A consumer pool-care brand needs a corded robotic pool cleaner for home inground pools, made under contract and sold at a middle price. Owners want the floor and walls scrubbed and the dirt collected while they do something else. The machine must climb walls and turn on the spot. The owner then lifts it out wet, empties it and puts it away, and does all routine care, worn brushes included, without tools. Cost matters, but an early leak costs the brand more than a better seal.

It works for two-hour cycles in chlorinated water with sand and leaves, and lies in the sun between them. The brand supplies the poolside control box, with its timer, fuse and switch, and the floating cable. Both are fixed.

| Need | Target or limit |
|---|---|
| Volume | 20,000 a year |
| Supply | 24 V DC, 150 W, 6.25 A at most |
| Cable | 13 mm across, 16.8 m, two cores of 1.5 mm² |
| Depth and sealing | 3.5 m, IP68 |
| Water filtered | at least 10 m³/h |
| Travel speed | at least 10 m/min |
| Hard debris taken in | up to 12 mm across |
| Debris held | at least 2 litres |
| Size, handle folded, with cable entry | 460 x 470 x 310 mm |
| Mass, dry, without cable | 9 kg at most |
| Lift by the handle, wet | 150 N |
| Pull on the cable at the machine | 100 N |
| Openings to the pump | must stop a 12 mm test finger |

The designer's answer:

**What the pool asks for**

Three cases set the design. On a wall, something must press the machine against the tiles, because its weight no longer does. At 3.5 m the water presses with 34 kPa on everything that must stay dry. At the pool's edge the owner lifts a hull that is still draining, with 150 N on the handle.

The supply allows 6.25 A. At 4.9 A the cable's two cores lose 2 x 16.8 m x 0.0172 / 1.5 x 4.9 = 1.9 V, so the motors see about 22 V.

**Water in at the floor, out at the top**

Water enters two floor slots of 20 x 140 mm, passes a soft flap into a filter, goes out through the cloth into the flooded hull, and leaves upward through a central pump. The upward jet presses the tracks onto the floor or wall.

A filter tray under the floor would be simpler, but the owner would have to turn over a wet machine. One filter at one end would need about twice the width for 2 litres, and its inlet would suit only one direction of travel. I use two narrow baskets, one each side of the motors, which lift out under two lids. Each holds about 32 x 239 x 142 mm between its cloths, or 1.1 litres.

**One dry box for three motors**

Two gearmotors lie across the hull, one at each end of a sealed box, with the pump motor upright between them. Separate housings would add static seals and wet cable joints. The box is deep only in the middle, so its air lies high.

The box and its cover are glass-filled PP. Sixteen screws close them on a 3 mm nitrile ring in a 2.4 mm groove, a squeeze of one fifth. At depth the water pushes the cover down on its seat with about 87 x 294 mm x 0.034 MPa = 0.9 kN. Each track shaft passes a ball bearing and two lip seals.

**Tracks driven from the top**

Steering on the spot needs a motor for each side. On a roller's axis, a gearmotor 100 mm long would take most of a 118 mm brush half. The pulleys therefore sit at the top centre, and each toothed track runs down under two guide wheels and round two end wheels. Each roller is split in the middle, so that each half follows its own track.

The pulley has 16 teeth of 10 mm pitch. At 70 rpm that is 11.2 m/min, or about 10.3 on 22 V. The rated 1.6 N m gives 1.6 / 0.0255 = 63 N a side, and the 2.5 N m peak gives 98 N. Weight in water and scrubbing should need only some 10 N; the rest covers sand and the track's own flexing. At the peak, 98 N acts 33 mm outside the bearing and bends the 8 mm shaft with 3.2 N m / 50 mm³ = 64 MPa, before track tension is added.

The track is TPU, moulded endless and stretched on by 0.8%, with no tensioner. Wheels and pulleys are acetal. The rollers turn in HDPE bushings with about 0.45 mm of clearance, so that sand can pass. Tread, brushes and foam climbing rings share a 46 mm radius and meet a wall together, 7 mm ahead of the hull.

**Enough jet to hold a wall**

At 0.05 bar, 10 m³/h is only 14 W of water power, which suits an axial impeller. A centrifugal pump would need a volute and would have to turn its outlet upward. The three blades have a 48 mm pitch and a 62 mm diameter; at 2,800 rpm they sweep 23 m³/h before slip, and I expect about 16. The motor gives 0.2 N m, or 59 W.

The machine's 7.5 kg weighs 74 N, and an estimated 7.3 litres of displacement lifts 72 N. Every 100 g of error adds 1 N, so I plan for 4 N in water. At 16 m³/h the jet pushes with 4.4 kg/s x 1.5 m/s = 7 N, which needs a grip of about 0.6; on 22 V it is nearer 5.6 N, which needs 0.7. At 10 m³/h it pushes with less than 3 N, so climbing asks for more flow than filtering does.

The motor's 21 W of heat leaves through an aluminium head that stands in the flow.

**A handle that gets out of the way**

The folded handle reaches 213 mm from the centre and the tread only 202 mm, so a folded handle would touch the wall first. It swings freely, and two foam floats in its bar raise it under water with about 0.3 N m.

Each hub carries 75 N on a 22 mm spigot. From the arm's middle the lever is 13.5 mm, which gives about 1.6 MPa in the hollow root. Two more foam blocks high in the hull keep the machine upright wherever the handle lies.

**Materials and processes at 20,000 a year**

This volume repays moulds for nearly everything. Hull, lids, covers and handle are ASA, for sun and chlorine, mostly in 2.5 mm walls with about 1 degree of draft. Baskets are PP; flaps, brushes and bumpers are TPE. The 316 axles and the pump head are turned, since they need bar stock and true diameters. Foam is sawn, the split in each climbing ring is punched, and filter cloth is die cut and overmoulded.

Motors, bearings, seals, gland, connectors and screws are bought. The wet screws are 316.

**Cable and current**

The cable enters through an M25 gland with a clamp and a bend relief. Ribs under the deck carry its pull to the frame's sides. Below the gland a slack tail runs to a keyed IP68 plug, so that the plug carries no pull. The board limits the pump to 3.7 A and each track to 1.25 A, 6.2 A in all.

**Building it and looking after it**

The motor unit is closed and tested with air before it goes into the tub. Rollers and side plates follow, then shell, top frame, pulleys, wheels, tracks, handle and side covers. The filters drop in last.

The owner lifts out filters by hand and unbuttons a worn brush from its tube. A closed climbing ring would come off only once a side plate is unscrewed, so each ring is split, and a tongue at one end presses into the other. On its drum the ring is stretched by (58.8 - 57) / 57 = 3.2%. The tongue's neck has 14 of the ring's 42 mm of width and so stretches by about 10%; soaked PVA foam takes far more before it tears. Whether the tongue stays in on wet tiles has to be tested.

The outlet grille sits in a bayonet. With that alone it would come off with a turn of 30 degrees, which would let a hand or a child's fingers reach a running impeller, so a screw through an ear on its rim locks it to the top frame. The impeller sees only filtered water, so clearing it is a repair with a screwdriver.

**Check against the brief**

- Volume: moulds suit 20,000 a year; their cycle times aren't worked out. Cost: not costed; it needs quotes and the buyer's target price.
- Supply: 6.2 A with all limits reached leaves only 0.05 A, so the board's limits must come down by their tolerance. Cable: met, with a 13.4 mm bore in the gland and 15 A poles in the plug.
- Depth and IP68: to be tested, in air and in a tank.
- Chlorine, sand and sun: not shown; acetal, TPU and nitrile need a soak test, and the shaft seals a long run in sand.
- Flow: to be tested; about 16 m³/h expected, less on 22 V.
- Speed: to be tested; 11.2 m/min at 24 V, but only about 10.3 after the cable's loss, which is a thin margin; if it fails, the gearbox needs a lower ratio.
- Hard debris: to be tested. There are 14 mm under the hull and about 17 mm at the open flap, but it must first pass under the soft brushes.
- Debris held: met, about 2.2 litres.
- Size: met, 415 x 423 x 278 mm; the cable's bend relief sets the height.
- Mass: to be weighed; the estimate is 7.5 kg.
- Handle, 150 N: to be tested; the spigots are lightly loaded, but the shell's wall round them and its four screws must be worked out before release. Cable pull, 100 N: to be tested.
- Test finger: met. The grille's largest hole is 10 mm, the cage round the pump's inlet leaves less, and the grille comes off only with a screwdriver.
- Turning on the spot: to be tested; the split rollers and two drives allow it and the motors have force to spare, but only some 11 N presses the treads on the floor, so their grip sets the limit. Climbing: to be tested; if it slips, the hull needs more foam or the pump more flow.
- Care without tools: met for filters and brushes; to be tested for the climbing rings, which open and close by hand round their drums, but whose hold when wet is not yet known.

Some weak spots stay open. The uncorded track may lengthen, and nothing takes up the slack; if it does, it needs cords or a sprung guide wheel. The roller bearings run open to sand, and need lip rings if they wear early. Steering goes by time and tilt, without encoders. Buoyancy acts only about 7 mm above the weight, so righting is gentle. The cable can lie across the rear lid and must be lifted aside to shut it.

design.py (build123d, millimetres) builds the pieces and their assembly, and ends with product, the parts list, where each made piece names the folder of its shop programs. Its other words: bodies: what moves as one, the first standing still; joins: how the copies of a body hold; joints: a tree, each at 0 in the pose drawn; after: joints that move first; holds_by: the pair that keeps a setting, or hand, or load; stops: copies that meet at the end of a range; couples: gears, screws, belts and cables; followers: pushed along until they touch; rolls: how it runs on the floor; cables: drawn only; order: each copy with the way it comes from, and how far; show: about six seconds of the product at work; comes_out: pulls right out; along: threaded on before the wire is fixed; in_place: wound, tied or threaded where it sits; limbs: a latch, tab or flap that bends as part of its piece; yearly: how many are made in a year; spec: the ratings, loads, sizes and flows of such a product; turn: leaves its place by turning; drives: what moves each axis. Part 1 of 3:

FILE: design.py
import functools
import math

from build123d import *


WALL, DRAFT, GAP = 2.5, 1.0, 0.3

# Hull. x is the travel; its skin is shared by the body shell and the top frame.
FOOT_Z = 97
SEAM_TOP, SEAM_R, SEAM_TURN, SEAM_FLARE_R, SEAM_LAND = 231, 250, 37, 110, 2.5
HULL = [  # a quarter of the plan, x and y at the foot, at the seam and at the crease of the top frame
    ((0, 168), (0, 163), (0, 153)),
    ((45, 168), (45, 163), (45, 153)),
    ((86, 167.5), (85, 162.5), (82, 152.5)),
    ((118, 166), (115, 161), (108, 150)),
    ((143, 162), (138, 156), (126, 145)),
    ((159, 153), (152, 148), (139, 137)),
    ((172, 139), (163, 136), (150, 125)),
    ((182, 120), (172, 117), (158, 107)),
    ((190, 85), (180, 83), (165, 77)),
    ((194, 43), (184, 42), (170, 39)),
    ((195, 0), (185, 0), (171, 0)),
]
ARCH_TOP, ARCH_R = 239, 290
DECK_TOP, DECK_R, DECK_FLAT, DECK_RISE_R = 217.5, 625, 108, 38
LID_EDGE, BAY_EDGE, LID_T = 47.5, 58, 3
LEDGE = LID_T + 0.1
LID_PLAN = [(LID_EDGE, 143.8), (80, 141.4), (105, 137), (122, 131), (134, 120), (141, 99), (143, 50), (144, 0)]
LEDGE_PLAN = [(LID_EDGE - 0.5, 144.5), (80, 142.4), (106, 138.5), (125, 133), (139, 121), (148, 99), (151, 50), (152, 0)]
BAY_PLAN = [(BAY_EDGE, 137), (82, 135.5), (105, 131), (119, 124), (129, 112), (134, 92), (135, 50), (135, 0)]
HINGE_X, HINGE_Z, HINGE_Y, HINGE_W, HINGE_PIN = 154, 186, 80, 10, 5
NECK_R, NECK_T, NECK_LEG = 26, 6.5, 250.5
LID_OPEN, LID_FULL = 67, 92
LID_RIB_X, LID_RIB_W, LID_RIB_L, PRESSER_X, PRESSER_Y = 79, 36, 254, 85, 95
LID_RIB_GAPS, HINGE_RIB_X, END_RIB, GUSSET_Y, GUSSET_Z = (86, 108), 130.5, ((70, 134), (103, 129)), 110.5, 209.5
KEEPER_Y, KEEPER_Z, KEEPER_T, HEEL_Y, SADDLES_Y, HINGE_RING_Y, HINGE_CORD = 100, 181, 4, 109, (86.5, 91.5), 89, 1.5
HOOK_X, HOOK_Y, HOOK_W, HOOK_T, HOOK_ROOT, HOOK_TIP = 50, 98, 16, 1.6, 212, 193.5
BARB_X, BARB_Z, CATCH, SLOT_W = 47, 198.5, 0.75, 8.2
DISH_X, DISH_W, DISH_L, DISH_Z = 42, 13, 24, 208
SLOT_X = BARB_X + CATCH + SLOT_W / 2
GRILLE_D, GRILLE_RINGS, GRILLE_BAR, GRILLE_SPOKES = 70, (6, 15.5, 24.5), 2, (3, 6)
GRILLE_Z, GRILLE_SEAT, GRILLE_SLEEVE, GRILLE_BORE, LUG_W, LUG_TOP, GRILLE_TURN = 211.5, 216, 67.2, 64, 8, 213.5, 30  # its bayonet
GRILLE_SPAN, GRILLE_GIVE = 48, 0.5  # about each lug the grille stands clear of its seat and of the duct
GRILLE_SCREW, GRILLE_EAR_T = (-30.6, 25.7), 2.5  # it locks the grille, so that no bare hand opens the way to the impeller
GLAND_Y, GLAND_THREAD, CABLE_D = -62, 25, 13
RELIEF_Z, RELIEF_BEND, RELIEF_TURN, RELIEF_STRAIGHT, RELIEF_HEADING, RELIEF_COILS = 32, 16, 98, 36, -29, 6
RELIEF_LENGTH = math.radians(RELIEF_TURN) * RELIEF_BEND + RELIEF_STRAIGHT
TOWER_X, TOWER_Y, TOWER_TOP = 90, 143, 203  # the upright rib at each end of a bay is a screw tower of the tub
SIDE_RIBS, END_RIBS = (-88, -35, 35, 88), (-45, 45)
DECK_RIB_X, DECK_RIB_T, DECK_RIB_Z, AIR_VENT_L, AIR_VENT_H = 45.3, 1.4, 192, 24, 1.2

# Handle, in its own frame about the hub's axis
HUB_Z, HUB_R, HUB_IN, HUB_OUT, HUB_WEB, HUB_PLAY = 199, 22.5, 168, 195, 184, 0.5
SPIGOT_D, SPIGOT_END, CAP_BORE, CAP_CATCH, HUB_WASHER_D, HUB_WASHER_T = 22, 188.6, 32, 0.5, 28, 1.5
HANDLE_TILT, HANDLE_WALL = 5.5, 2
HANDLE_RANGE, REST_X, REST_Y, REST_Z = (0, 190.5), 177, 15, -44.9  # its bar comes to rest on the top frame at either end
ARM_IN, ARM_OUT, BAR_IN, BAR_OUT = 169, 193, 180, 211
HANDLE_SEAM, HANDLE_BEND_X, HANDLE_BEND_R, HANDLE_UP, HANDLE_DOWN = -30.5, 110, 190, 10, 17
ROOT_SCREW = (36, 181)
TONGUE_X, TONGUE_Z, TONGUE_L, TONGUE_T, HANDLE_PEG_X, HUB_RIBS = 27, -19.5, 32, 7, 140, (36, 58, 170, 290)
BAR_SCREWS = [(194, -179), (195.5, 0), (194, 179)]
FLOAT_W, FLOAT_H, FLOAT_R, FLOAT_L = 24, HANDLE_UP + HANDLE_DOWN - 2 * HANDLE_WALL, 7, 167

# Running gear
AXLE_X, AXLE_Z, AXLE_D, AXLE_END = 156, 46, 8, 190
AXLE_TAP, AXLE_DRILL, AXLE_CHAMFER = 12, 15, 0.5
PITCH, TRACK_TEETH, WHEEL_TEETH, PULLEY_TEETH, BAND, TOOTH = 10, 99, 26, 16, 3, 3
WHEEL_R, PULLEY_R = (n * PITCH / math.tau for n in (WHEEL_TEETH, PULLEY_TEETH))
STRETCH = 0.6  # the track is moulded for wheels this much smaller, 0.8% short; stretched on, it is 99 pitches of 10.00 long
TREAD, TREAD_PITCH, TREAD_BLOCK = AXLE_Z - WHEEL_R, 15, 10  # stretched on, the tread has the radius of rings and brushes
TRACK_IN, TRACK_OUT, FLANGE_OUT = 170.5, 193.5, 195.5
RIM = BAND / 2 + TOOTH + 1.9  # from the pitch line to the inside of a toothed rim
DRIVE_Z, GUIDE_X, GUIDE_Z, GUIDE_R, GUIDE_POST, GUIDE_END = 112, 54, 80.5, 15, 10, TRACK_OUT - 1.2
JOURNAL_D, HEX_AF, BUSH_D, BUSH_IN = 14, 12, 19, 146
WEB_HOLE_R, WEB_HOLE_D, VENT_R, VENT_D = 23, 15, 22.5, 7
PIN_Y, PIN_D, PIN_L = 174, 3, 20  # the pulley's cross pin, ISO 2338
TUBE_D, ROLLER_IN, ROLLER_OUT, SLEEVE_T = 60, 1, 119, 2
FINS, FIN_T, FIN_CUTS, FIN_SLIT = 18, 2, 9, 2
SEAM_X, SEAM_T, BUTTONS_Y = 35.5, 1.6, (14, 44, 76, 106)  # where a brush's two halves button together
CLIMB_IN, CLIMB_OUT = 122, 164
CLIMB_BORE, DRUM_R, DRUM_RIBS = 57, 29.4, 6
CLIMB_NECK, CLIMB_HEAD, CLIMB_TONGUE, CLIMB_SLIT = 14, 26, (7, 15), 0.4  # the tongue that closes a climbing ring

# Chassis
FLOOR_Z, TUNNEL_R, PLATE_IN, PLATE_OUT = 14, 48.5, 165.5, 168
PLATE_END_R, PLATE_SLOPE, SILL_X = AXLE_Z - FLOOR_Z, 30, 118
PLATE_SCREWS_X, PLATE_SCREW_Z = (-90, -30, 30, 90), 21
SHELL_SCREW_X, SHELL_SCREW_Z, SHELL_SEAT, NOTCH_R = 80, 106, 167.8, 19
INLET_X, INLET_W, INLET_L, INLET_TOP = 82, 20, 140, 50
DRAINS_Y, DRAIN_W, DRAIN_L, DRAIN_FLAP_L, FLOOR_RIBS, FLOOR_RIB_TOP = range(-84, 85, 24), 13, 21, 200, (-106, 106), 26
PLATE_RIBS_X, PLATE_RIBS_Z = (-66, -22, 22, 66), (40, 72)
DRAIN_X, SKIRT_X, STUDS_Y, STUD_D, STUD_OFF, FLAP_ROOT = 36, 60, (-90, -45, 0, 45, 90), 3, 11.5, 3
FLAP_X, FLAP_STUDS_Y, FLAP_REACH, FLAP_LEAF = 96.5, (-64, -32, 0, 32, 64), 25.5, 2

# Side cover
FACE_Y, FACE_Z, FACE_R, COVER_RIM = 209, 60, 400, 196.5
COVER_AXIS_Z, COVER_R, COVER_CREASE, COVER_BEVEL, COVER_BLEND = -68, 230, 184, 13, 2
NOSE_X, NOSE_Z, NOSE_R, NOSE_FROM, NOSE_TO, NOSE_KEYS = 149, 50, 29, 52, -72, (30, -10, -50)
SILL_Z = 47
COVER_SCREWS, WELL_D, WELL_FLOOR = [(116, 106), (92, 59), (-92, 59), (-116, 106)], 10.5, 199
COVER_DISH_D, COVER_DISH_DEEP = 28, 0.8
ARCH_TRIM_Z, ARCH_TRIM_HALF, ARCH_TRIM_RISE, ARCH_TRIM_BEAD = 129, 97, 25, 3.5
BAR_TRIM_Z, BAR_TRIM_L, BAR_TRIM_H, BAR_TRIM_END, BAR_GROOVE_Z = 65, 124, 15, 16, 68
TRIM_PEG, TRIM_GRIP, ARCH_PEGS, BAR_PEGS = 3.8, 4, [(-66, 135), (-26, 142), (26, 142), (66, 135)], (-44, 0, 44)

# Filters
BASKET_Z, BASKET_TOP, BASKET_WALL, FILTER_TOP = 21, 194.5, 2, 197
BASKET_IN, BASKET_OUT, BASKET_END = (66.5, 65), (101.5, 110), (120, 122.5)  # at the bottom and at the top
RIM_IN, RIM_OUT, RIM_END, RIM_TOP, RIM_LOW = 63.5, 111.5, 124.5, FILTER_TOP, 181
RIM_X = (RIM_IN + RIM_OUT) / 2
BASKET_GUIDES, GUIDE_HIGH = [(62, 112, 8, 1.6), (103.5, 112, 3, 1.6), (84, 125, 1.6, 10)], 8  # ribs in the tub
SADDLE_L, WINDOWS, WINDOW_PITCH, MULLION, WINDOW_LOW, WINDOW_HIGH, MULLION_RIB = 158, 8, 28, 5, 62, RIM_LOW - 1, 5.5
CLIP_Y, CLIP_W, CLIP_REACH, GRIP_Y, GRIP_CORE_Y = 51, 5, 9.5, 38, 15
CLIP_T, CLIP_BARB, CLIP_TAB, CLIP_NOTCH, CLIP_WEB, CLIP_JAW = 1.6, 1, 12, 7, 7.5, 16
PANEL_L, PANEL_LOW, PANEL_T, CLOTH_T, PANEL_ROWS, PANEL_BAR = 236, 55, 2.5, 0.5, 3, 4
PANEL_H, PANEL_Z = BASKET_TOP - 0.5 - PANEL_LOW, (BASKET_TOP - 0.5 + PANEL_LOW) / 2
PANEL_RIM, PANEL_FEET_Y, PANEL_HEADS_Y = 2, 77, (-100, -20, 20, 100)
CLOTH_L, CLOTH_H = PANEL_L - 2 * PANEL_RIM, PANEL_H - 2 * PANEL_RIM

# Motor unit
BOX_Z, BOX_TOP, BOX_WALL, BOX_X, BOX_Y, BOX_CORNER = 24, 156, 3.2, 37, 140.5, 7
STEP_Y, STEP_Z, FOOT_LOW = 53, 68, 54.5  # the box is deep only in the middle, so that its air lies high
LID_X, LID_Y, BOX_LID_TOP = 56, 159, 159.5
BOX_SCREWS = [(sx * 51, y) for sx in (-1, 1) for y in (-125, -75, -25, 25, 75, 125)] + [(sx * 37, sy * 153) for sx in (-1, 1) for sy in (-1, 1)]
BOX_FEET = [(sx * 18, sy * 118) for sx in (-1, 1) for sy in (-1, 1)]
RING_X, RING_Y, RING_CORD, BOX_RIBS = 43.5, 147, 3, (95, 112, 129)
BLOCK_Y, BLOCK_W, BLOCK_L, BLOCK_H, BLOCK_Z = 114.5, 88, 65, 44, 162.5  # the hull's floats
GEAR_TAG_X, GEAR_TAG_Z, PUMP_TAG_X, PUMP_TAG_Z = 15, -101, 18, -95  # the motors' terminals
GEAR_FACE, GEAR_SEAT, GEAR_HOLES, SHAFT_D, SHAFT_END = 141, 146, 21, 8, 190
NOSE_D, BEARING_Y, SEAL_D, SEAL_W, SEAL_Y = 26, 146, 19, 7, 152.5  # shaft seals 8 x 19 x 7, two in a row outside a bearing 698
PUMP_FACE, PUMP_EARS, PUMP_PILOT, IMPELLER_Z, IMPELLER_TOP, IMPELLER_D, PUMP_TIP_D = 146, 24, 22, 174, 195, 62, 6
HEAD_BORE, HEAD_D, HEAD_FLANGE_D, HEAD_FLANGE_Z, HEAD_EDGE_Z, HEAD_TOP, HEAD_TOP_D, HEAD_LIP_D = 54, 53.6, 59, 150, 161, 166, 25, 9
HEAD_RING_Z, HEAD_CORD, HEAD_GROOVE_D, HEAD_GROOVE_W, PILOT_DEEP = 155, 2.5, 50.1, 3.15, 3.4  # O-ring 50 x 2.5, squeezed by a fifth
PUMP_SEAL_Z = PUMP_FACE + PILOT_DEEP
BLADES, BLADE_SWEEP, BLADE_Z, BLADE_RISE, BLADE_T, IMPELLER_HUB = 3, 90, 179, 12, 2.2, 13
DUCT_BORE, DUCT_Z, DUCT_BARS = 65, 176, 24
DUCT_SCREWS = [(46 * math.cos(math.radians(a)), 46 * math.sin(math.radians(a))) for a in (90, 210, 330)]
SOCKET_Y, SOCKET_D, SOCKET_TOP, PLUG_OUT_Z, PLUG_REACH, PLUG_HEADING, TAIL_D = 66, 16, 176, 10, 22, -20, 7
SEAT_D = SEAL_D - 0.04  # bored after moulding
BAG_Y, BAG_W, BAG_L = 96, 50, 70
BOARD_Z, BOARD_W, BOARD_L, BOARD_T = 36, 70, 100, 1.6
BOARD_HOLES = [(sx * 31, sy * 45) for sx in (-1, 1) for sy in (-1, 1)]
HEADERS = {"J1": (-17, 39), "J2": (-15, -39), "J3": (15, -39), "J4": (18.5, 39)}  # supply, left track, right track, pump
VH_PINS = {"J1": (-1, 1), "J2": (-0.5, 0.5), "J3": (-0.5, 0.5), "J4": (-1.5, -0.5, 0.5, 1.5)}  # in pitches: supply, tracks and pump each have their own plug
VH_PITCH, VH_PIN, VH_HOLE = 3.96, 1.14, 1.7  # JST VH

PILOT, CLEAR, BOSS = 2.7, 3.9, 7  # for 3.5 mm thread-forming screws
BIG_PILOT, BIG_CLEAR, BIG_BOSS = 3.3, 4.6, 8.4  # for 4.2 mm
SMALL_PILOT, SMALL_BOSS = 2.2, 6  # for 2.9 mm
WASHER_T = 1
STANDING = (Align.CENTER, Align.CENTER, Align.MIN)
BOTH = (-1, 1)
CORNERS = [(sx, sy) for sx in BOTH for sy in BOTH]


def sin(degrees):
    return math.sin(math.radians(degrees))


def cos(degrees):
    return math.cos(math.radians(degrees))


def tan(degrees):
    return math.tan(math.radians(degrees))


def polar(r, degrees, centre=(0, 0)):
    return centre[0] + r * cos(degrees), centre[1] + r * sin(degrees)


def side_plane(y):
    """A sketch plane at y on which x and z read as in the product; its normal is -y."""
    return Plane.XZ.offset(-y)


def drafted_out(sketch, y0, y1, draft):
    """An outline in x and z that is alike fore and aft, drafted from y0 out to y1."""
    return Plane((0, y0, 0), x_dir=(-1, 0, 0), z_dir=(0, 1, 0)) * Solid.extrude_taper(sketch.face(), (0, 0, y1 - y0), draft)


def cut(*solids):
    add(list(solids), mode=Mode.SUBTRACT)


def keep(solid):
    add(solid, mode=Mode.INTERSECT)


def box(x0, x1, y0, y1, z0, z1):
    with BuildPart() as p:
        with Locations(((x0 + x1) / 2, (y0 + y1) / 2, (z0 + z1) / 2)):
            Box(abs(x1 - x0), abs(y1 - y0), abs(z1 - z0))
    return p.solid()


def peg(tip, root, d, draft=DRAFT):
    """A round boss, pin or hole: d across at its tip, and wider toward its root by the draft."""
    way = Vector(root) - Vector(tip)
    with BuildPart(Plane(tip, z_dir=way)) as p:
        if draft:
            Cone(d / 2, d / 2 + way.length * tan(draft), way.length, align=STANDING)
        else:
            Cylinder(d / 2, way.length, align=STANDING)
    return p.solid()


def pad(tip, root, w, h, r=0, draft=DRAFT, across=(1, 0, 0)):
    """A rib, pad or pocket: w (along across) by h at its tip, corners r, and wider toward its root by the draft."""
    way = Vector(tip) - Vector(root)
    grow = way.length * tan(draft)
    with BuildPart() as p:
        with BuildSketch():
            if r:
                RectangleRounded(w + 2 * grow, h + 2 * grow, r + grow)
            else:
                Rectangle(w + 2 * grow, h + 2 * grow)
        extrude(amount=way.length, taper=draft)
    return Plane(root, x_dir=across, z_dir=way) * p.solid()


def prism(points, y0, y1):
    """An outline in x and z, from y0 to y1."""
    with BuildPart() as p:
        with BuildSketch(side_plane(y0)):
            Polygon(*points, align=None)
        extrude(amount=y1 - y0, dir=(0, 1, 0))
    return p.solid()


def turned(points, about="y", at=(0, 0, 0)):
    """A body of revolution from its half section, given as (radius, length along the axis)."""
    with BuildPart() as p:
        with BuildSketch(Plane.XY if about == "y" else Plane.XZ):
            Polygon(*points, align=None)
        revolve(axis=Axis.Y if about == "y" else Axis.Z)
    return Pos(at) * p.solid()


def round_y(solid, count):
    return [Rot(0, 360 * k / count, 0) * solid for k in range(count)]


def round_z(solid, count):
    return [Rot(0, 0, 360 * k / count) * solid for k in range(count)]


# ---------------------------------------------------------------- hull

def circle_z(top, r, x):
    return top - r + math.sqrt(r * r - x * x)


def seam_z(x):
    """Height of the seam between shell and top frame: an arch that flares out toward each end."""
    reach = SEAM_R + SEAM_FLARE_R
    if abs(x) <= SEAM_R * sin(SEAM_TURN):
        return circle_z(SEAM_TOP, SEAM_R, x)
    return SEAM_TOP - SEAM_R + reach * cos(SEAM_TURN) - math.sqrt(SEAM_FLARE_R ** 2 - (abs(x) - reach * sin(SEAM_TURN)) ** 2)


def inward(plan, inset):
    """A quarter's points, from the side round to the end, moved in by inset."""
    around = [(-plan[1][0], plan[1][1]), *plan, (plan[-2][0], -plan[-2][1])]
    ways = [(Vector(b) - Vector(a)).normalized() + (Vector(c) - Vector(b)).normalized() for a, b, c in zip(around, around[1:], around[2:])]
    return [(x + inset * w.Y / w.length, y - inset * w.X / w.length) for (x, y), w in zip(plan, ways)]


def ring(quarter):
    """A closed curve round the hull through a quarter's points; all rings share their parameters."""
    def whole(q):
        half = [*q, *[(x, -y, *z) for x, y, *z in q[-2::-1]]]
        return half + [(-x, y, *z) for x, y, *z in half[-2:0:-1]]

    guide, steps = whole([row[1] for row in HULL]), [0]
    for a, b in zip(guide, guide[1:] + guide[:1]):
        steps.append(steps[-1] + math.dist(a, b))
    return Wire([Edge.make_spline([Vector(p) for p in whole(quarter)], periodic=True, parameters=steps)])


@functools.cache
def skin(inset=0.0):
    """The hull's wall and the sloping band above the seam, carried on upward; inset gives the room inside."""
    foot, knee, crease = (inward([row[k] for row in HULL], inset) for k in range(3))
    knee = [Vector(x, y, seam_z(x) + SEAM_LAND - 0.5 * inset) for x, y in knee]
    crease = [Vector(x, y, circle_z(ARCH_TOP, ARCH_R, x) - 0.6 * inset) for x, y in crease]
    past = [a + (b - a) * 1.4 for a, b in zip(knee, crease)]
    rings = [[(x, y, FOOT_Z - inset) for x, y in foot], [tuple(p) for p in knee], [tuple(p) for p in past],
        [(p.X, p.Y, ARCH_TOP + 20 + inset) for p in past]]
    return Solid.make_loft([ring(r) for r in rings], ruled=True)


@functools.cache
def under_seam(lift=0.0):
    x = SEAM_R * sin(SEAM_TURN)
    with BuildPart() as p:
        with BuildSketch(side_plane(0)):
            with BuildLine():
                for xs in ((-210, -180, -x), (-x, 0, x), (x, 180, 210)):
                    ThreePointArc(*[(v, seam_z(v) + lift) for v in xs])
                Polyline((210, seam_z(210) + lift), (300, seam_z(210) + lift), (300, 0), (-300, 0), (-300, seam_z(210) + lift),
                    (-210, seam_z(210) + lift))
            make_face()
        extrude(amount=300, both=True)
    return p.part


def shell_room(lift=0.0):
    """All under the seam that lies outside the room; the deck hangs lower than the seam."""
    return under_seam(lift) - skin(WALL + 2)


def under_arch(depth=0.0):
    return Solid.make_cylinder(ARCH_R - depth, 400, Plane((0, -200, ARCH_TOP - ARCH_R), x_dir=(0, 0, -1), z_dir=(0, 1, 0)))


@functools.cache
def over_deck(depth=0.0):
    """All that lies above the trough of deck and lids, sunk by depth."""
    floor, r, high = DECK_TOP - depth, DECK_RISE_R + depth, DECK_TOP + DECK_RISE_R
    with BuildPart() as p:
        with BuildSketch(Plane.YZ):
            with BuildLine():
                Line((-DECK_FLAT, floor), (DECK_FLAT, floor))
                for s in BOTH:
                    ThreePointArc((s * DECK_FLAT, floor), (s * (DECK_FLAT + r * sin(45)), high - r * cos(45)), (s * (DECK_FLAT + r), high))
                Line((-DECK_FLAT - r, high), (DECK_FLAT + r, high))
            make_face()
        revolve(axis=(axis := Axis((0, 0, DECK_TOP - DECK_R), (0, 1, 0))), revolution_arc=34)
    return p.solid().rotate(axis, -17)


def upright(plan, grow=0.0, side=1):
    """The upright prism over a lid's or bay's plan, grown by grow."""
    x0, curve = plan[0][0] - grow, [(x, y) for x, y in inward(plan, -grow)[1:]]
    half = [(x0, plan[0][1] + grow), *curve]
    points = [Vector(side * x, y, 150) for x, y in half + [(x, -y) for x, y in half[-2::-1]]]
    return Solid.extrude(Face(Wire([Edge.make_spline(points), Edge.make_line(points[-1], points[0])])), (0, 0, 110))


def hull_side(x, z, inset=0.0):
    """Where the shell's side wall stands at x and z."""
    a, b = next((a, b) for a, b in zip(HULL, HULL[1:]) if abs(x) <= b[1][0])
    foot, knee = (a[k][1] + (b[k][1] - a[k][1]) * (abs(x) - a[1][0]) / (b[1][0] - a[1][0]) for k in (0, 1))
    return foot + (knee - foot) * (z - FOOT_Z) / (seam_z(x) + SEAM_LAND - FOOT_Z) - inset


def shell_screw_holes():
    return [peg((sx * SHELL_SCREW_X, sy * (SHELL_SEAT - 5), SHELL_SCREW_Z), (sx * SHELL_SCREW_X, sy * (SHELL_SEAT + 1), SHELL_SCREW_Z), CLEAR, 0)
        for sx, sy in CORNERS]


def drive_notch(r, y0, y1, z0):
    """The arch round a drive shaft, by which the shell straddles the side plate's tongue."""
    with BuildSketch(side_plane(y0)) as s:
        with BuildLine():
            top = CenterArc((0, DRIVE_Z), r, 5, 170)
            Polyline(top @ 1, (-r * cos(5) - (DRIVE_Z + r * sin(5) - z0) * tan(5), z0),
                (r * cos(5) + (DRIVE_Z + r * sin(5) - z0) * tan(5), z0), top @ 0)
        make_face()
    return Solid.extrude(s.sketch.face(), (0, y1 - y0, 0))


@functools.cache
def spigot():
    """What a handle hub turns on, with its base ring, on the side +y."""
    root, r = hull_side(0, HUB_Z + HUB_R) - 1, SPIGOT_D / 2
    with BuildPart() as p:
        add(turned([(HUB_R - 2, root), (HUB_R + 0.2, root), (HUB_R, HUB_IN - HUB_PLAY), (HUB_R - 1.8, HUB_IN - HUB_PLAY)]))
        add(turned([(r - 2, root), (r + 2, root), (r + 1.9, HUB_IN - HUB_PLAY), (r + 0.2, HUB_IN - HUB_PLAY), (r, SPIGOT_END - 0.6),
            (r - 0.6, SPIGOT_END), (r - 1.8, SPIGOT_END)]))
        add(peg((0, SPIGOT_END, 0), (0, root, 0), BIG_BOSS - 1, 0.5))
        add([Rot(0, a, 0) * pad((0, SPIGOT_END - 1, 0), (0, root, 0), 2 * r - 2, 1.2, draft=0.5) for a in (45, 135)])
        cut(peg((0, SPIGOT_END - 18, 0), (0, SPIGOT_END, 0), BIG_PILOT - 0.2, 0.5))
    return [Pos(0, 0, HUB_Z) * solid for solid in p.solids()]


def air_vents(grow=0.0):
    """Notches in the shell's crests, where the air in the hull gathers as the robot sinks."""
    return pad((0, 0, SEAM_TOP - AIR_VENT_H - grow), (0, 0, SEAM_TOP + 1), AIR_VENT_L + 2 * grow, 400, draft=20)


def make_body_shell():
    with BuildPart() as p:
        add(skin())
        add(spigot() + [solid.mirror(Plane.XZ) for solid in spigot()])
        add([peg((sx * SHELL_SCREW_X, sy * SHELL_SEAT, SHELL_SCREW_Z), (sx * SHELL_SCREW_X, sy * (SHELL_SEAT - 2), SHELL_SCREW_Z), 9, 10)
            for sx, sy in CORNERS])
        cut(skin(WALL))
        keep(under_seam())
        cut(drive_notch(NOTCH_R + GAP, -200, 200, FOOT_Z - 1), air_vents(), *shell_screw_holes())
    return p.part


def hook_slot(sx, sy, grow=0.0, low=BARB_Z):
    """The shut lid's hook stands across it like a gate, so that the pump draws next to no water here."""
    return pad((sx * SLOT_X, sy * HOOK_Y, low), (sx * SLOT_X, sy * HOOK_Y, DECK_TOP + 2), SLOT_W + 2 * grow, HOOK_W + 0.4 + 2 * grow, draft=0.5)


def gusset_pocket(sx, sy, grow=0.0):
    """It takes the gusset beside a hook, which centres the shutting lid."""
    return pad((sx * SLOT_X, sy * GUSSET_Y, GUSSET_Z - 0.5 - grow), (sx * SLOT_X, sy * GUSSET_Y, DECK_TOP + 2), SLOT_W - 1 + 2 * grow, 2.4 + 2 * grow)


def finger_dish(sx, sy, grow=0.0):
    """It opens into the hook's slot: a fingertip presses the hook back and lifts the lid by its edge."""
    return pad((sx * DISH_X, sy * HOOK_Y, DISH_Z - grow), (sx * DISH_X, sy * HOOK_Y, DECK_TOP + 2), DISH_W + 2 * grow, DISH_L + 2 * grow, 2 + grow, 2)


def grille_lugs(z0, z1, grow=0.0):
    return box(-LUG_W / 2 - grow, LUG_W / 2 + grow, -GRILLE_D, GRILLE_D, z0, z1) & peg((0, 0, z0), (0, 0, z1), GRILLE_D - 0.4 + 2 * grow - 0.2 * bool(grow), 0)


def make_top_frame():
    with BuildPart() as room:
        add(skin(WALL))
        keep(under_arch(WALL))
        cut(over_deck(WALL), *[over_deck(LEDGE + WALL) & upright(LEDGE_PLAN, WALL, s) for s in BOTH])
        for sx, sy in CORNERS:
            cut(peg((sx * TOWER_X, sy * TOWER_Y, TOWER_TOP), (sx * TOWER_X, sy * TOWER_Y, ARCH_TOP), BIG_BOSS - 0.6, 0.5),
                peg((sx * HINGE_X, sy * KEEPER_Y, KEEPER_Z), (sx * HINGE_X, sy * KEEPER_Y, ARCH_TOP), SMALL_BOSS),
                peg((sx * HINGE_X, sy * HEEL_Y, KEEPER_Z), (sx * HINGE_X, sy * HEEL_Y, ARCH_TOP), 4),
                peg((sx * HINGE_X, sy * HEEL_Y, KEEPER_Z - 2), (sx * HINGE_X, sy * HEEL_Y, KEEPER_Z + 1), 2),
                *[pad((sx * HINGE_X, sy * y, HINGE_Z), (sx * HINGE_X, sy * y, HINGE_Z + 20), 11, 1.6, draft=0.5) for y in SADDLES_Y],
                pad((sx * SLOT_X, sy * HOOK_Y, BARB_Z + 1), (sx * SLOT_X, sy * HOOK_Y, DECK_TOP + 2), SLOT_W + 4, HOOK_W + 4.4, draft=0.5),
                finger_dish(sx, sy, 2), gusset_pocket(sx, sy, 1.8))
        cut(peg((0, GLAND_Y, DECK_TOP - 3), (0, GLAND_Y, DECK_TOP), 38, 30), peg((0, 0, LUG_TOP), (0, 0, DECK_TOP), GRILLE_D + 5, 30),
            peg((*GRILLE_SCREW, DECK_TOP - 9.5), (*GRILLE_SCREW, DECK_TOP), SMALL_BOSS))
        with BuildPart(mode=Mode.PRIVATE) as beams:  # they carry a pull on the cable to the frame's sides, and hold the hull's floats
            add([pad((s * DECK_RIB_X, 0, DECK_RIB_Z), (s * DECK_RIB_X, 0, ARCH_TOP), DECK_RIB_T, 2 * HULL[1][1][1] - 11, draft=0.5) for s in BOTH])
            cut(*[Rot(0, 0, 90) * prism([(s * 125, DECK_RIB_Z - 1), (s * 170, DECK_RIB_Z - 1), (s * 170, SEAM_TOP)], -60, 60) for s in BOTH])
        cut(beams.part)
    with BuildPart() as p:
        add(skin())
        keep(under_arch())
        cut(shell_room())
        cut(over_deck())
        cut(*[over_deck(LEDGE) & upright(LEDGE_PLAN, 0, s) for s in BOTH])
        cut(room.part)
        end = HULL[-2][1][0] - WALL - 3  # ribs that locate the frame in the shell
        ribs = [pad((x, y, seam_z(x) - 5), (x, y, ARCH_TOP), 1.5, 5) for x in SIDE_RIBS for s in BOTH
            for y in [s * hull_side(x, seam_z(x), WALL + 2.9)]]
        ribs += [pad((s * end, y, seam_z(end) - 6), (s * end, y, seam_z(end) + 20), 5, 1.5) for s in BOTH for y in END_RIBS]
        add([rib & skin(WALL / 2) & under_arch(WALL / 2) for rib in ribs])
        add(peg((0, GLAND_Y, DECK_TOP + GAP), (0, GLAND_Y, DECK_TOP - 1), 34, 30))
        add(peg((*GRILLE_SCREW, DECK_TOP), (*GRILLE_SCREW, DECK_TOP - 1.5), 7, 30))  # a level seat for the grille's ear
        cut(peg((*GRILLE_SCREW, DECK_TOP - 8), (*GRILLE_SCREW, DECK_TOP), SMALL_PILOT, 0.5))
        cut(*[upright(BAY_PLAN, 0, s) for s in BOTH])
        cut(peg((0, 0, GRILLE_SEAT), (0, 0, DECK_TOP + 1), GRILLE_D + 0.4, 0), peg((0, GLAND_Y, GRILLE_Z), (0, GLAND_Y, ARCH_TOP), GLAND_THREAD + 0.5, 0))
        r = GRILLE_SLEEVE / 2 + 0.2  # the grille's bayonet: two notches, and for each lug a stop and a detent
        cut(peg((0, 0, GRILLE_Z), (0, 0, DECK_TOP), 2 * r, 0), Rot(0, 0, GRILLE_TURN) * grille_lugs(GRILLE_Z, DECK_TOP, 0.3))
        add(round_z(box(-LUG_W / 2 - 2.1, -LUG_W / 2 - 0.1, -r - 3, -r, GRILLE_Z + 0.2, LUG_TOP + 1), 2))
        add(round_z(prism([(LUG_W / 2, LUG_TOP + 0.1), (LUG_W / 2 + 0.7, LUG_TOP - 0.4), (LUG_W / 2 + 2.5, LUG_TOP + 0.1)], -r - 3, -r), 2))
        cut(*[shape for sx, sy in CORNERS for shape in (
            hook_slot(sx, sy), finger_dish(sx, sy), gusset_pocket(sx, sy),
            peg((sx * TOWER_X, sy * TOWER_Y, TOWER_TOP + 16.5), (sx * TOWER_X, sy * TOWER_Y, TOWER_TOP), BIG_PILOT - 0.3, 0.5),
            peg((sx * HINGE_X, sy * KEEPER_Y, KEEPER_Z + 10.5), (sx * HINGE_X, sy * KEEPER_Y, KEEPER_Z), SMALL_PILOT, 0.5),
            peg((sx * HINGE_X, sy * HINGE_Y, HINGE_Z), (sx * HINGE_X, sy * (HINGE_Y + 14), HINGE_Z), HINGE_PIN + 0.25, 0))])
    return p.part


def gooseneck():
    """A lid's hinge arm on the side +y: an arc about the pin that clears the edge of the bay, and a leg to the pin."""
    centre, y = (HINGE_X, HINGE_Z), HINGE_Y + HINGE_W / 2
    with BuildPart() as p:
        with BuildSketch(side_plane(y)):
            with BuildLine():
                inner, outer = (CenterArc(centre, r, 120, NECK_LEG - 120) for r in (NECK_R, NECK_R + NECK_T))
                Line(inner @ 0, outer @ 0)
                Line(inner @ 1, outer @ 1)
            make_face()
            with Locations(polar((NECK_R + NECK_T / 2) / 2, NECK_LEG, centre)):
                SlotCenterToCenter(NECK_R + NECK_T / 2, NECK_T - 0.1, rotation=NECK_LEG)
            with Locations(centre):
                Circle(NECK_T / 2 + 0.4)
        extrude(amount=HINGE_W)
        with BuildSketch(side_plane(y)):  # a groove that cores out arc and leg
            with BuildLine():
                bend = CenterArc(centre, NECK_R + NECK_T / 2, 140, NECK_LEG - 148)
            SlotArc(bend, 2.4)
            with Locations(polar(NECK_R / 2 + 4, NECK_LEG, centre)):
                SlotOverall(NECK_R - 4, 2.4, rotation=NECK_LEG)
        extrude(amount=HINGE_W - 3.5, taper=1.5, mode=Mode.SUBTRACT)
        add(peg((HINGE_X, y + 8, HINGE_Z), (HINGE_X, y, HINGE_Z), HINGE_PIN, 0))
        cut(peg((HINGE_X, y - 7, HINGE_Z), (HINGE_X, y + 9, HINGE_Z), 1.9, 0.5))
        cut(over_deck(1), pad((HINGE_X, y - HINGE_W - 5, HINGE_Z + 18), (HINGE_X, y - HINGE_W - 5, HINGE_Z - 35), 80, 10.2))
    return p.solid()


def make_lid():
    """Drawn shut, over the bay at +x."""
    with BuildPart() as p:
        add(over_deck(LID_T))
        with BuildPart(mode=Mode.PRIVATE) as rib:
            add(pad((LID_RIB_X, 0, FILTER_TOP), (LID_RIB_X, 0, ARCH_TOP), LID_RIB_W, LID_RIB_L, 17, 0.5))
            cut(pad((LID_RIB_X, 0, ARCH_TOP + 1), (LID_RIB_X, 0, FILTER_TOP - 1), LID_RIB_W - 3.4, LID_RIB_L - 3.4, 15, 0.5))
            cut(*[pad((BAY_EDGE, s * y, ARCH_TOP + 1), (BAY_EDGE, s * y, FILTER_TOP - 1), 26, 10) for s in BOTH for y in LID_RIB_GAPS])
            add(pad((HINGE_RIB_X, 0, HINGE_Z), (HINGE_RIB_X, 0, DECK_TOP), 1.3, 2 * HINGE_Y - HINGE_W - 6, draft=0.5))
            keep(over_deck(LID_T + 6))
        add(rib.solids())
        (x0, y0), (x1, y1) = END_RIB
        add([pad(((x0 + x1) / 2, s * (y0 + y1) / 2, FILTER_TOP), ((x0 + x1) / 2, s * (y0 + y1) / 2, ARCH_TOP), x1 - x0, 1.1, draft=0.5,
            across=(x1 - x0, s * (y1 - y0), 0)) & over_deck(LID_T + 2.5) for s in BOTH])
        add([pad((PRESSER_X, s * PRESSER_Y, FILTER_TOP + 0.5), (PRESSER_X, s * PRESSER_Y, DECK_TOP), 16, 1.4) for s in BOTH])
        cut(over_deck())
        outline = upright(LID_PLAN)
        keep(outline.fillet(4, outline.edges().filter_by(Axis.Z)))
        keep(under_arch())
        hook = [(HOOK_X, DECK_TOP - 3), (HOOK_X, BARB_Z + HOOK_X - BARB_X), (BARB_X, BARB_Z), (BARB_X, BARB_Z - 0.5), (HOOK_X + 0.3, HOOK_TIP),
                (HOOK_X + HOOK_T - 0.3, HOOK_TIP), (HOOK_X + HOOK_T, DECK_TOP - 3)]
        add([prism(hook, -200, 200) & pad((HOOK_X, s * HOOK_Y, HOOK_TIP - 1), (HOOK_X, s * HOOK_Y, DECK_TOP), 20, HOOK_W - 0.6, draft=0.7)
            for s in BOTH])
        gusset = [(HOOK_X - 1, DECK_TOP - 4), (HOOK_X - 0.6, GUSSET_Z), (HOOK_X + 0.6, GUSSET_Z), (HOOK_X + 5.4, DECK_TOP - 4)]
        add([prism(gusset, -200, 200) & pad((HOOK_X, s * GUSSET_Y, GUSSET_Z - 1), (HOOK_X, s * GUSSET_Y, DECK_TOP), 20, 1.2) for s in BOTH])
        add([gooseneck(), gooseneck().mirror(Plane.XZ)])
    return p.part


def make_hinge_keeper():
    """Screwed under the frame and clocked by the peg at its heel, it closes the saddle of a lid's pin and squeezes the friction ring on it.
    Origin on the pin's axis in line with the screw."""
    face, ring_y = KEEPER_Z - HINGE_Z, HINGE_RING_Y - KEEPER_Y
    with BuildPart() as p:
        add(pad((0, -1, face - KEEPER_T), (0, -1, face), 12, 27, 2))
        add([pad((0, y - KEEPER_Y, -0.8), (0, y - KEEPER_Y, face - 1), 8, 1.8) for y in SADDLES_Y])
        add(pad((0, ring_y, 0.4 - HINGE_PIN / 2 - HINGE_CORD), (0, ring_y, face - 1), 7, 4))
        cut(peg((0, ring_y - 5, 0), (0, ring_y + 5, 0), HINGE_PIN + 0.25, 0))
        cut(*[peg((0, y - KEEPER_Y, face - KEEPER_T - 1), (0, y - KEEPER_Y, face + 1), d, 0) for y, d in ((KEEPER_Y, 3.2), (HEEL_Y, 2.3))])
    return p.part


def make_outlet_grille():
    """Once its screw is out, a turn of 30 degrees frees its two lugs; it then lifts out, and the impeller comes out through the same hole.
    Its rim bears only between the lugs, so that it springs as they pass their detents."""
    r, bore, sleeve, top = GRILLE_D / 2, GRILLE_BORE / 2, GRILLE_SLEEVE / 2, DECK_TOP + 0.5
    with BuildPart() as p:
        add(grille_lugs(GRILLE_Z, LUG_TOP))
        cut(peg((0, 0, GRILLE_Z), (0, 0, top), GRILLE_SLEEVE - 1, 0))
        add(turned([(bore + 0.1, GRILLE_Z), (sleeve - 0.1, GRILLE_Z), (sleeve, GRILLE_SEAT), (r, GRILLE_SEAT), (r, top), (bore, top)], "z"))
        under_rim, under_sleeve = (pad((0, 0, z + GRILLE_GIVE), (0, 0, z), GRILLE_SPAN, 2 * GRILLE_D, draft=30) for z in (GRILLE_SEAT, GRILLE_Z))
        cut(under_rim - peg((0, 0, GRILLE_Z), (0, 0, top), GRILLE_SLEEVE, 0), under_sleeve)
        with BuildSketch(Plane.XY.offset(top)):
            for ring_r in GRILLE_RINGS[::-1]:
                Circle(ring_r + GRILLE_BAR / 2)
                Circle(ring_r - GRILLE_BAR / 2, mode=Mode.SUBTRACT)
            for (r0, r1), count, start in zip((GRILLE_RINGS[:2], (GRILLE_RINGS[1], bore + 1)), GRILLE_SPOKES, (90, 0)):
                with PolarLocations((r0 + r1) / 2, count, start):
                    Rectangle(r1 - r0, GRILLE_BAR)
        extrude(amount=-2.5)
        x, y = GRILLE_SCREW  # an ear on the rim, which passes over the deck as the grille turns
        add(pad((0.97 * x, 0.97 * y, DECK_TOP + GRILLE_EAR_T), (0.97 * x, 0.97 * y, DECK_TOP), 13, 9, 3, across=(x, y, 0)))
        cut(peg((x, y, DECK_TOP - 1), (x, y, DECK_TOP + GRILLE_EAR_T + 1), 3.2, 0))
    return p.part


# ---------------------------------------------------------------- handle

def handle_seam(x):
    return HANDLE_SEAM + (HANDLE_BEND_R - math.sqrt(HANDLE_BEND_R ** 2 - (HANDLE_BEND_X - x) ** 2) if x < HANDLE_BEND_X else 0)


@functools.cache
def handle_body(high, inset=0.0):
    """One half of the U, high above its seam (below it, if negative); with inset, the room inside, which reaches past the seam."""
    way, lean = math.copysign(1, high), 5
    start = HANDLE_SEAM - way * bool(inset)
    with BuildPart() as p:
        with BuildSketch(Plane.XY.offset(start)):
            RectangleRounded(2 * (BAR_OUT - inset), 2 * (ARM_OUT - inset), 18 - inset)
        extrude(amount=abs(high) - inset + bool(inset), dir=(0, 0, way), taper=lean)
        cut(pad((0, 0, start - way), (0, 0, HANDLE_SEAM + high + way), 2 * (BAR_IN + inset), 2 * (ARM_IN + inset), 6 + inset, lean))
        fillet(p.faces().sort_by(Axis.Z)[-1 if way > 0 else 0].edges(), 7.5 - inset)
        split(bisect_by=Plane.YZ.offset(HANDLE_BEND_X))
        revolve(p.faces().filter_by(Plane.YZ).group_by(Axis.X)[0], Axis((HANDLE_BEND_X, 0, HANDLE_SEAM + HANDLE_BEND_R), (0, 1, 0)), 33 + inset)
    return p.solid()


def under_handle_seam(lift):
    with BuildPart() as p:
        with BuildSketch(side_plane(0)):
            with BuildLine():
                bend = ThreePointArc(*[(x, handle_seam(x) + lift) for x in (-30, 50, HANDLE_BEND_X)])
                Polyline(bend @ 1, (300, HANDLE_SEAM + lift), (300, -150), (-30, -150), bend @ 0)
            make_face()
        extrude(amount=300, both=True)
    return p.solid()


def hub_room(grow=0.0):
    return peg((0, -200, 0), (0, 200, 0), 2 * (HUB_R + GAP + grow), 0)


def handle_screws():
    """Place of each screw, and the height of the face on which the top half's boss bears: the hub's tongue, or the bottom half's boss."""
    return [(ROOT_SCREW[0], s * ROOT_SCREW[1], TONGUE_Z + TONGUE_T) for s in BOTH] + [(x, y, HANDLE_SEAM + 1) for x, y in BAR_SCREWS]


def handle_wells(grow=0.0):
    return [peg((x, y, z + 2 - grow), (x, y, z + 25), 7.2 + 2 * grow) for x, y, z in handle_screws()]


def make_handle_top():
    with BuildPart() as room:
        add(handle_body(HANDLE_UP, HANDLE_WALL))
        cut(*handle_wells(2))
    with BuildPart() as p:
        add(handle_body(HANDLE_UP))
        cut(room.part)
        add([peg((x, y, z), (x, y, z + 5), 10.6) for x, y, z in handle_screws()[:2]])
        cut(box(0, HUB_R + GAP, -200, 200, -50, 50), *handle_wells())
        cut(*[peg((x, y, z - 1), (x, y, z + 3), CLEAR, 0) for x, y, z in handle_screws()])
    return p.part


def make_handle_bottom():
    with BuildPart() as p:
        add(handle_body(-HANDLE_DOWN))
        cut(handle_body(-HANDLE_DOWN, HANDLE_WALL))
        floor = under_handle_seam(-HANDLE_DOWN - 0.3)
        add([peg((x, y, z - TONGUE_T), (x, y, z - 25), BOSS) - floor for x, y, z in handle_screws()[:2]])
        add([peg((x, y, z), (x, y, HANDLE_SEAM - HANDLE_DOWN + 1), BOSS - 0.4) for x, y, z in handle_screws()[2:]])
        for s in BOTH:  # ribs that carry the hub's tongue, and pegs that locate the top half
            add([pad((x, s * ROOT_SCREW[1], TONGUE_Z), (x, s * ROOT_SCREW[1], TONGUE_Z - 25), 1.4, 9) - floor
                for x in (ROOT_SCREW[0] - 7, ROOT_SCREW[0] + 7)])
            add([pad((HANDLE_PEG_X, s * y, HANDLE_SEAM + 2), (HANDLE_PEG_X, s * y, HANDLE_SEAM - HANDLE_DOWN + 3.3), 1.3, 2, draft=0.5)
                for y in (ARM_IN + 3.4, ARM_OUT - 3.4)])
        add([pad((REST_X + 4, s * REST_Y, REST_Z), (REST_X + 4, s * REST_Y, HANDLE_SEAM), 8, 1.8) - handle_body(-HANDLE_DOWN, 1)
            for s in BOTH])  # the folded handle rests on these
        cut(hub_room(), *[box(0, 17, s * (ARM_IN + 3.6), s * (ARM_OUT - 3.6), TONGUE_Z - 0.2, 0) for s in BOTH])
        cut(*[peg((x, y, z - deep), (x, y, z), PILOT - 0.1, 0.5) for (x, y, z), deep in zip(handle_screws(), (18, 18, 15.5, 15.5, 15.5))])
    return p.part


def hub_angle():
    """The way that the arm leaves its hub, and that the cap points."""
    return math.degrees(math.asin(handle_seam(HUB_R) / HUB_R))


def tongue_hole():
    return peg((*ROOT_SCREW, TONGUE_Z + TONGUE_T + 0.5), (*ROOT_SCREW, TONGUE_Z - 0.5), CLEAR, 0.5)


def tongue_groove(floor, mouth, end=TONGUE_X + TONGUE_L, grow=0.0):
    root, z = HUB_R - 5.3, TONGUE_Z + TONGUE_T / 2
    return pad(((root + end) / 2, floor, z), ((root + end) / 2, mouth, z), end - root + 2 * grow, 2 + 2 * grow, 0.8)

def make_hub_right():
    r, well, part = SPIGOT_D / 2 + 0.35, CAP_BORE / 2, ARM_IN + 4
    with BuildPart() as p:
        add(turned([(HUB_R - 2.1, HUB_IN), (HUB_R - 0.1, HUB_IN), (HUB_R, part), (HUB_R - 0.4, HUB_OUT), (well + 0.1, HUB_OUT), (well, HUB_WEB + 2.5),
            (r + 1.7, HUB_WEB + 2.5), (r + 1.6, SPIGOT_END - HUB_PLAY), (r, SPIGOT_END - HUB_PLAY), (r + 0.17, HUB_IN + 0.5), (r + 0.6, HUB_IN),
                    (r + 2, HUB_IN), (r + 2.2, HUB_WEB), (well + 1.9, HUB_WEB), (well + 2.1, HUB_OUT - 2.2), (HUB_R - 2.5, HUB_OUT - 2.2)]))
        fillet(p.edges().group_by(Axis.Y)[-1].sort_by(SortBy.RADIUS)[-1], 1.8)
        with BuildPart(mode=Mode.PRIVATE) as ribs:  # two of them back the tongue
            add([Rot(0, a, 0) * pad((well + 1, HUB_IN + 0.5, 0), (well + 1, HUB_OUT - 1.8, 0), 8, 1.2, draft=0.5) for a in HUB_RIBS])
            cut(peg((0, HUB_WEB + 1, 0), (0, HUB_OUT, 0), CAP_BORE + 2, 0))
        add(ribs.solids())
        with BuildPart(mode=Mode.PRIVATE) as tongue:
            add(pad((TONGUE_X, ARM_OUT - 4, TONGUE_Z + TONGUE_T / 2), (TONGUE_X, part, TONGUE_Z + TONGUE_T / 2), TONGUE_L, TONGUE_T - 0.3, draft=0.5))
            top = TONGUE_Z + TONGUE_T - 0.5  # a haunch at its root, and grooves that core it out
            add(prism([(HUB_R - 5, top), (HUB_R - 0.5, top), (HUB_R - 3.2, top + 2.6)], part, ARM_OUT - 6))
            cut(peg((0, HUB_IN, 0), (0, HUB_OUT, 0), 2 * HUB_R - 2, 0))
            cut(tongue_hole(), tongue_groove(ROOT_SCREW[1] - 3, HUB_IN), tongue_groove(ROOT_SCREW[1] + 3, ARM_OUT),
                tongue_groove(ROOT_SCREW[1], ARM_OUT, ROOT_SCREW[0] - 4.5))
        add(tongue.part)
    return p.part


def make_hub_left():
    with BuildPart() as p:
        add(make_hub_right())
        mirror(about=Plane.XZ, mode=Mode.REPLACE)
    return p.part


def cap_windows():
    under = SPIGOT_END - HUB_OUT - HUB_PLAY
    return [box(-4, 4, s * (HUB_WASHER_D / 2 - 1), s * 2 * CAP_BORE, under, under + HUB_WASHER_T + 0.2) for s in BOTH]


def make_hub_cap():
    """A shield with a ridge that points along x; it sits on the hub's washer, whose edge snaps into the windows of two legs."""
    r, point = CAP_BORE / 2 + 0.5, 22
    with BuildPart() as p:
        with BuildSketch() as shield:
            with BuildLine():
                back = CenterArc((0, 0), r, 65, 230)
                TangentArc(back @ 0, (point, 0), tangent=-(back % 0))
                TangentArc(back @ 1, (point, 0), tangent=back % 1)
            make_face()
            fillet(shield.vertices().sort_by(Axis.X)[-1], 2)
        extrude(amount=1.1)
        extrude(p.faces().sort_by(Axis.Z)[-1], amount=2.2, taper=35)
        cut(*[Rot(0, 0, 90) * prism([(0, 3.2), (s * 2 * r, 0.4), (s * 2 * r, 5), (0, 5)], -2 * r, 2 * r) for s in BOTH])
        rim, under = HUB_WASHER_D / 2, SPIGOT_END - HUB_OUT - HUB_PLAY
        over, leg = under + HUB_WASHER_T, rim - CAP_CATCH
        add(turned([(rim - 0.7, 0), (rim - 0.6, over), (rim + 0.05, over), (rim + 0.3, under), (rim + 1.4, under), (rim + 1.55, 0)], "z"))
        cut(pad((0, 0, 0), (0, 0, under - 1), 14, 2 * CAP_BORE))
        section = [(leg - 0.1, 0.5), (leg, under - 0.5), (leg + 0.7, under - 1.6), (leg + 1.05, under - 1.6), (leg + 1.15, 0.5)]
        add([Rot(0, 0, s * 90) * (prism(section, -9, 9) & pad((leg, 0, under - 2), (leg, 0, 1), 6, 10.4)) for s in BOTH])
        cut(*cap_windows())
    return p.part


def make_float():
    """A length of closed-cell foam, shut in the handle's bar between two screw wells."""
    with BuildPart() as p:
        with BuildSketch():
            RectangleRounded(FLOAT_W, FLOAT_H, FLOAT_R)
        extrude(amount=FLOAT_L / 2, both=True)
    return p.part


# ---------------------------------------------------------------- side covers

def face_y(z, depth=0.0):
    return circle_z(FACE_Y - depth, FACE_R - depth, z - FACE_Z)


def behind_face(depth=0.0):
    return Solid.make_cylinder(FACE_R - depth, 500, Plane((-250, FACE_Y - FACE_R, FACE_Z), x_dir=(0, -1, 0), z_dir=(1, 0, 0)))


@functools.cache
def cover_body(inset=0.0):
    """The cover as a solid: an arch with a bevel, a crowned face, and a sill between two round ends; with inset, the room inside."""
    y0, y1, r, nose = PLATE_OUT - 8 - inset, FACE_Y + 2, COVER_R - inset, (NOSE_X, NOSE_Z)
    arch = turned([(0, y0), (r + (COVER_CREASE - y0) * tan(DRAFT), y0), (r, COVER_CREASE), (r - (y1 - COVER_CREASE) * tan(COVER_BEVEL), y1), (0, y1)])
    with BuildPart() as p:
        with BuildSketch(mode=Mode.PRIVATE) as outline:
            with BuildLine():
                end_r = NOSE_R - inset + (FACE_Y - y0) * tan(DRAFT)
                end = CenterArc(nose, end_r, -117, 117 + NOSE_FROM + math.degrees(inset / end_r))
                sill_z = SILL_Z + inset - (FACE_Y - y0) * tan(DRAFT)
                FilletPolyline((0, sill_z), ((end @ 0).X - (sill_z - (end @ 0).Y) / tan(27), sill_z), end @ 0, radius=80 + inset)
                step = polar(40, NOSE_FROM, tuple(end @ 1)[:2])
                Polyline(end @ 1, step, (step[0], 200), (0, 200))
                mirror(about=Plane.YZ)
            make_face()
        add(drafted_out(outline.sketch, y0 - 1, y1 + 1, DRAFT))
        keep(Pos(0, 0, COVER_AXIS_Z) * Rot(0, 90, 0) * arch)
        keep(behind_face(inset))
        if not inset:
            fillet(p.faces().sort_by(Axis.Y)[-1].edges(), COVER_BLEND)
    return p.solid()


@functools.cache
def cover_back(lift=0.0):
    """What lies behind the cover's edge: the hull, and the room for track and wheels."""
    rim, lean = COVER_RIM + lift, (HULL[0][0][1] - HULL[0][1][1]) / (SEAM_TOP + SEAM_LAND - FOOT_Z)
    y = PLATE_OUT + lift
    with BuildPart() as p:
        with BuildSketch(Plane.YZ):
            Polygon((100, -50), (rim, -50), (rim, 72), (y, 72), (y, FOOT_Z + 8), (y - 120 * lean, FOOT_Z + 128), (100, FOOT_Z + 128), align=None)
        extrude(amount=260, both=True)
        with BuildSketch(Plane.XY.offset(-50)):
            for s in BOTH:
                Polygon(*[(s * x, y) for x, y in ((134 - lift, 160), (260, 160), (260, rim), (160 - lift, rim))][::s], align=None)
        extrude(amount=FOOT_Z + 178)
    return p.solid()


def nose_slots(out=0.0):
    """Slots in the cover's round ends, which take the noses' keys."""
    slot = pad((NOSE_R - 1 + out / 2, FACE_Y - 5, 0), (NOSE_R - 1 + out / 2, COVER_RIM - 1, 0), 6 + out, 2.4)
    return [Pos(s * NOSE_X, 0, NOSE_Z) * Rot(0, -a if s > 0 else a - 180, 0) * slot for s in BOTH for a in NOSE_KEYS]


def cover_wells(grow=0.0):
    return [peg((x, WELL_FLOOR - grow, z), (x, FACE_Y + 1, z), WELL_D + 2 * grow) for x, z in COVER_SCREWS]


def arch_trim_outline(y, grow=0.0):
    r = (ARCH_TRIM_HALF ** 2 + ARCH_TRIM_RISE ** 2) / (2 * ARCH_TRIM_RISE)
    with BuildSketch(side_plane(y)) as s:
        with BuildLine():
            half = math.sqrt((r + grow) ** 2 - (r - ARCH_TRIM_RISE - grow) ** 2)
            top = ThreePointArc((-half, ARCH_TRIM_Z - grow), (0, ARCH_TRIM_Z + ARCH_TRIM_RISE + grow), (half, ARCH_TRIM_Z - grow))
            Line(top @ 0, top @ 1)
        make_face()
        fillet(s.vertices(), 0.8 + grow)
    return s.sketch.face()


def trim_pegs():
    return ARCH_PEGS + [(x, BAR_TRIM_Z) for x in BAR_PEGS]


def make_side_cover():
    with BuildPart() as p:
        add(cover_body())
        cut(cover_body(WALL))
        add([peg((x, WELL_FLOOR - 2, z), (x, face_y(z, 1), z), WELL_D + 3.6) for x, z in COVER_SCREWS])
        add([peg((x, face_y(z) - TRIM_GRIP, z), (x, face_y(z, 1.5), z), 8) for x, z in trim_pegs()])
        cut(cover_back())
        cut(Solid.extrude(arch_trim_outline(185, GAP), (0, 30, 0)) - behind_face(0.7), *cover_wells(), *nose_slots())
        dish_r = (COVER_DISH_D ** 2 / 4 + COVER_DISH_DEEP ** 2) / (2 * COVER_DISH_DEEP)
        cut(*[Pos(s * AXLE_X, face_y(AXLE_Z) + dish_r - COVER_DISH_DEEP, AXLE_Z) * Solid.make_sphere(dish_r) for s in BOTH])
        cut(*[peg((x, WELL_FLOOR - 3, z), (x, WELL_FLOOR + 1, z), CLEAR, 0) for x, z in COVER_SCREWS])
        cut(*[peg((x, face_y(z) - TRIM_GRIP - 1, z), (x, FACE_Y + 1, z), TRIM_PEG + 0.2, 0.5) for x, z in trim_pegs()])
    return p.part


def trim_peg(x, z, staked):
    """A stud through the cover, with the head that a hot punch gives it, or as it is moulded."""
    back, r = face_y(z) - TRIM_GRIP, TRIM_PEG / 2
    head = [(0, back - 2), (2.4, back - 2), (3.6, back - 0.7), (3.6, back)]
    proud = turned([*head, (0, back)]).volume / (math.pi * (r - 0.03) ** 2)
    tip = head if staked else [(0, back - proud), (r - 0.06, back - proud)]
    return turned([*tip, (r, back), (r + 0.05, face_y(z) + 0.4), (0, face_y(z) + 0.4)], at=(x, 0, z))


def make_arch_trim(staked=True):
    with BuildPart() as p:
        extrude(arch_trim_outline(185), amount=-30)
        keep(behind_face(-2.3))
        cut(behind_face(0.7), Solid.extrude(Pos(0, 0, -ARCH_TRIM_BEAD) * arch_trim_outline(185), (0, 30, 0)) - behind_face(-1.3))
        add([trim_peg(x, z, staked) for x, z in ARCH_PEGS])
    return p.part


def make_bar_trim(staked=True):
    with BuildPart() as p:
        half, low, high = BAR_TRIM_L / 2, BAR_TRIM_Z - BAR_TRIM_H / 2, BAR_TRIM_Z + BAR_TRIM_H / 2
        with BuildSketch(mode=Mode.PRIVATE) as outline:
            with BuildLine():
                Line((0, low), (half - BAR_TRIM_END, low))
                TangentArc((half - BAR_TRIM_END, low), (half, high), tangent=(1, 0))
                Line((half, high), (0, high))
                mirror(about=Plane.YZ)
            make_face()
        add(drafted_out(outline.sketch, FACE_Y - 1, FACE_Y + 2.5, 12))
        cut(behind_face(), pad((0, FACE_Y + 1.7, BAR_GROOVE_Z), (0, FACE_Y + 3, BAR_GROOVE_Z), BAR_TRIM_L - 14, 1.2, 0.5, 20))
        add([trim_peg(x, BAR_TRIM_Z, staked) for x in BAR_PEGS])
    return p.part


def make_cover_nose():
    """The ribbed bumper round a cover's end, about the end's centre; it is the same either way up."""
    half, y0, y1 = (NOSE_FROM - NOSE_TO) / 2 - 1, COVER_RIM, FACE_Y - 1
    seat = [(NOSE_R + (FACE_Y - y) * tan(DRAFT), y) for y in (y1, y0)]

    def band(r0, r1, start, end):
        section = Face(Wire.make_polygon([(r, y, 0) for r, y in (*seat, (r0, y0), (r1, y1))]))
        return Rot(0, start, 0) * Solid.revolve(section, end - start, Axis.Y)

    with BuildPart() as p:
        add(band(NOSE_R + 7.5, NOSE_R + 3, -half, half))
        add([band(NOSE_R + 11, NOSE_R + 4.5, a, a + 20) for a in (-half, half - 20)])
        add([band(NOSE_R + 15, NOSE_R + 7, a - 3, a + 3) for a in range(-33, 34, 11)])
        for a in NOSE_KEYS:
            turn = Rot(0, a - NOSE_KEYS[1], 0)
            add([turn * box(NOSE_R - 3, NOSE_R + 1, y0, FACE_Y - 5, -1.3, 1.3), turn * box(NOSE_R - 4.4, NOSE_R - 2.6, y0, FACE_Y - 5, -3, 3)])
    return p.part


# ---------------------------------------------------------------- chassis

def tub_profile(lift=0.0):
    """All that lies above the tub's underside, raised by lift: a floor that climbs over each roller to a shelf."""
    r, floor = TUNNEL_R + lift, FLOOR_Z + lift
    with BuildPart() as p:
        with BuildSketch(side_plane(0)):
            with BuildLine():
                tunnel = CenterArc((AXLE_X, AXLE_Z), r, 90, 88)
                foot = (tunnel @ 1).X - ((tunnel @ 1).Y - floor) * tan(2)
                FilletPolyline((0, floor), (foot, floor), tunnel @ 1, radius=5 - lift)
                Polyline(tunnel @ 0, (260, AXLE_Z + r), (260, 260), (0, 260))
                mirror(about=Plane.YZ)
            make_face()
        extrude(amount=220, both=True)
    return p.solid()


def towers(inset=0.0):
    return [peg((sx * TOWER_X, sy * TOWER_Y, TOWER_TOP - inset), (sx * TOWER_X, sy * TOWER_Y, FLOOR_Z + 1 - inset), 14 - 2 * inset, 0.7) for sx, sy in CORNERS]


def studs(x):
    return [(s * x, y) for s in BOTH for y in STUDS_Y]
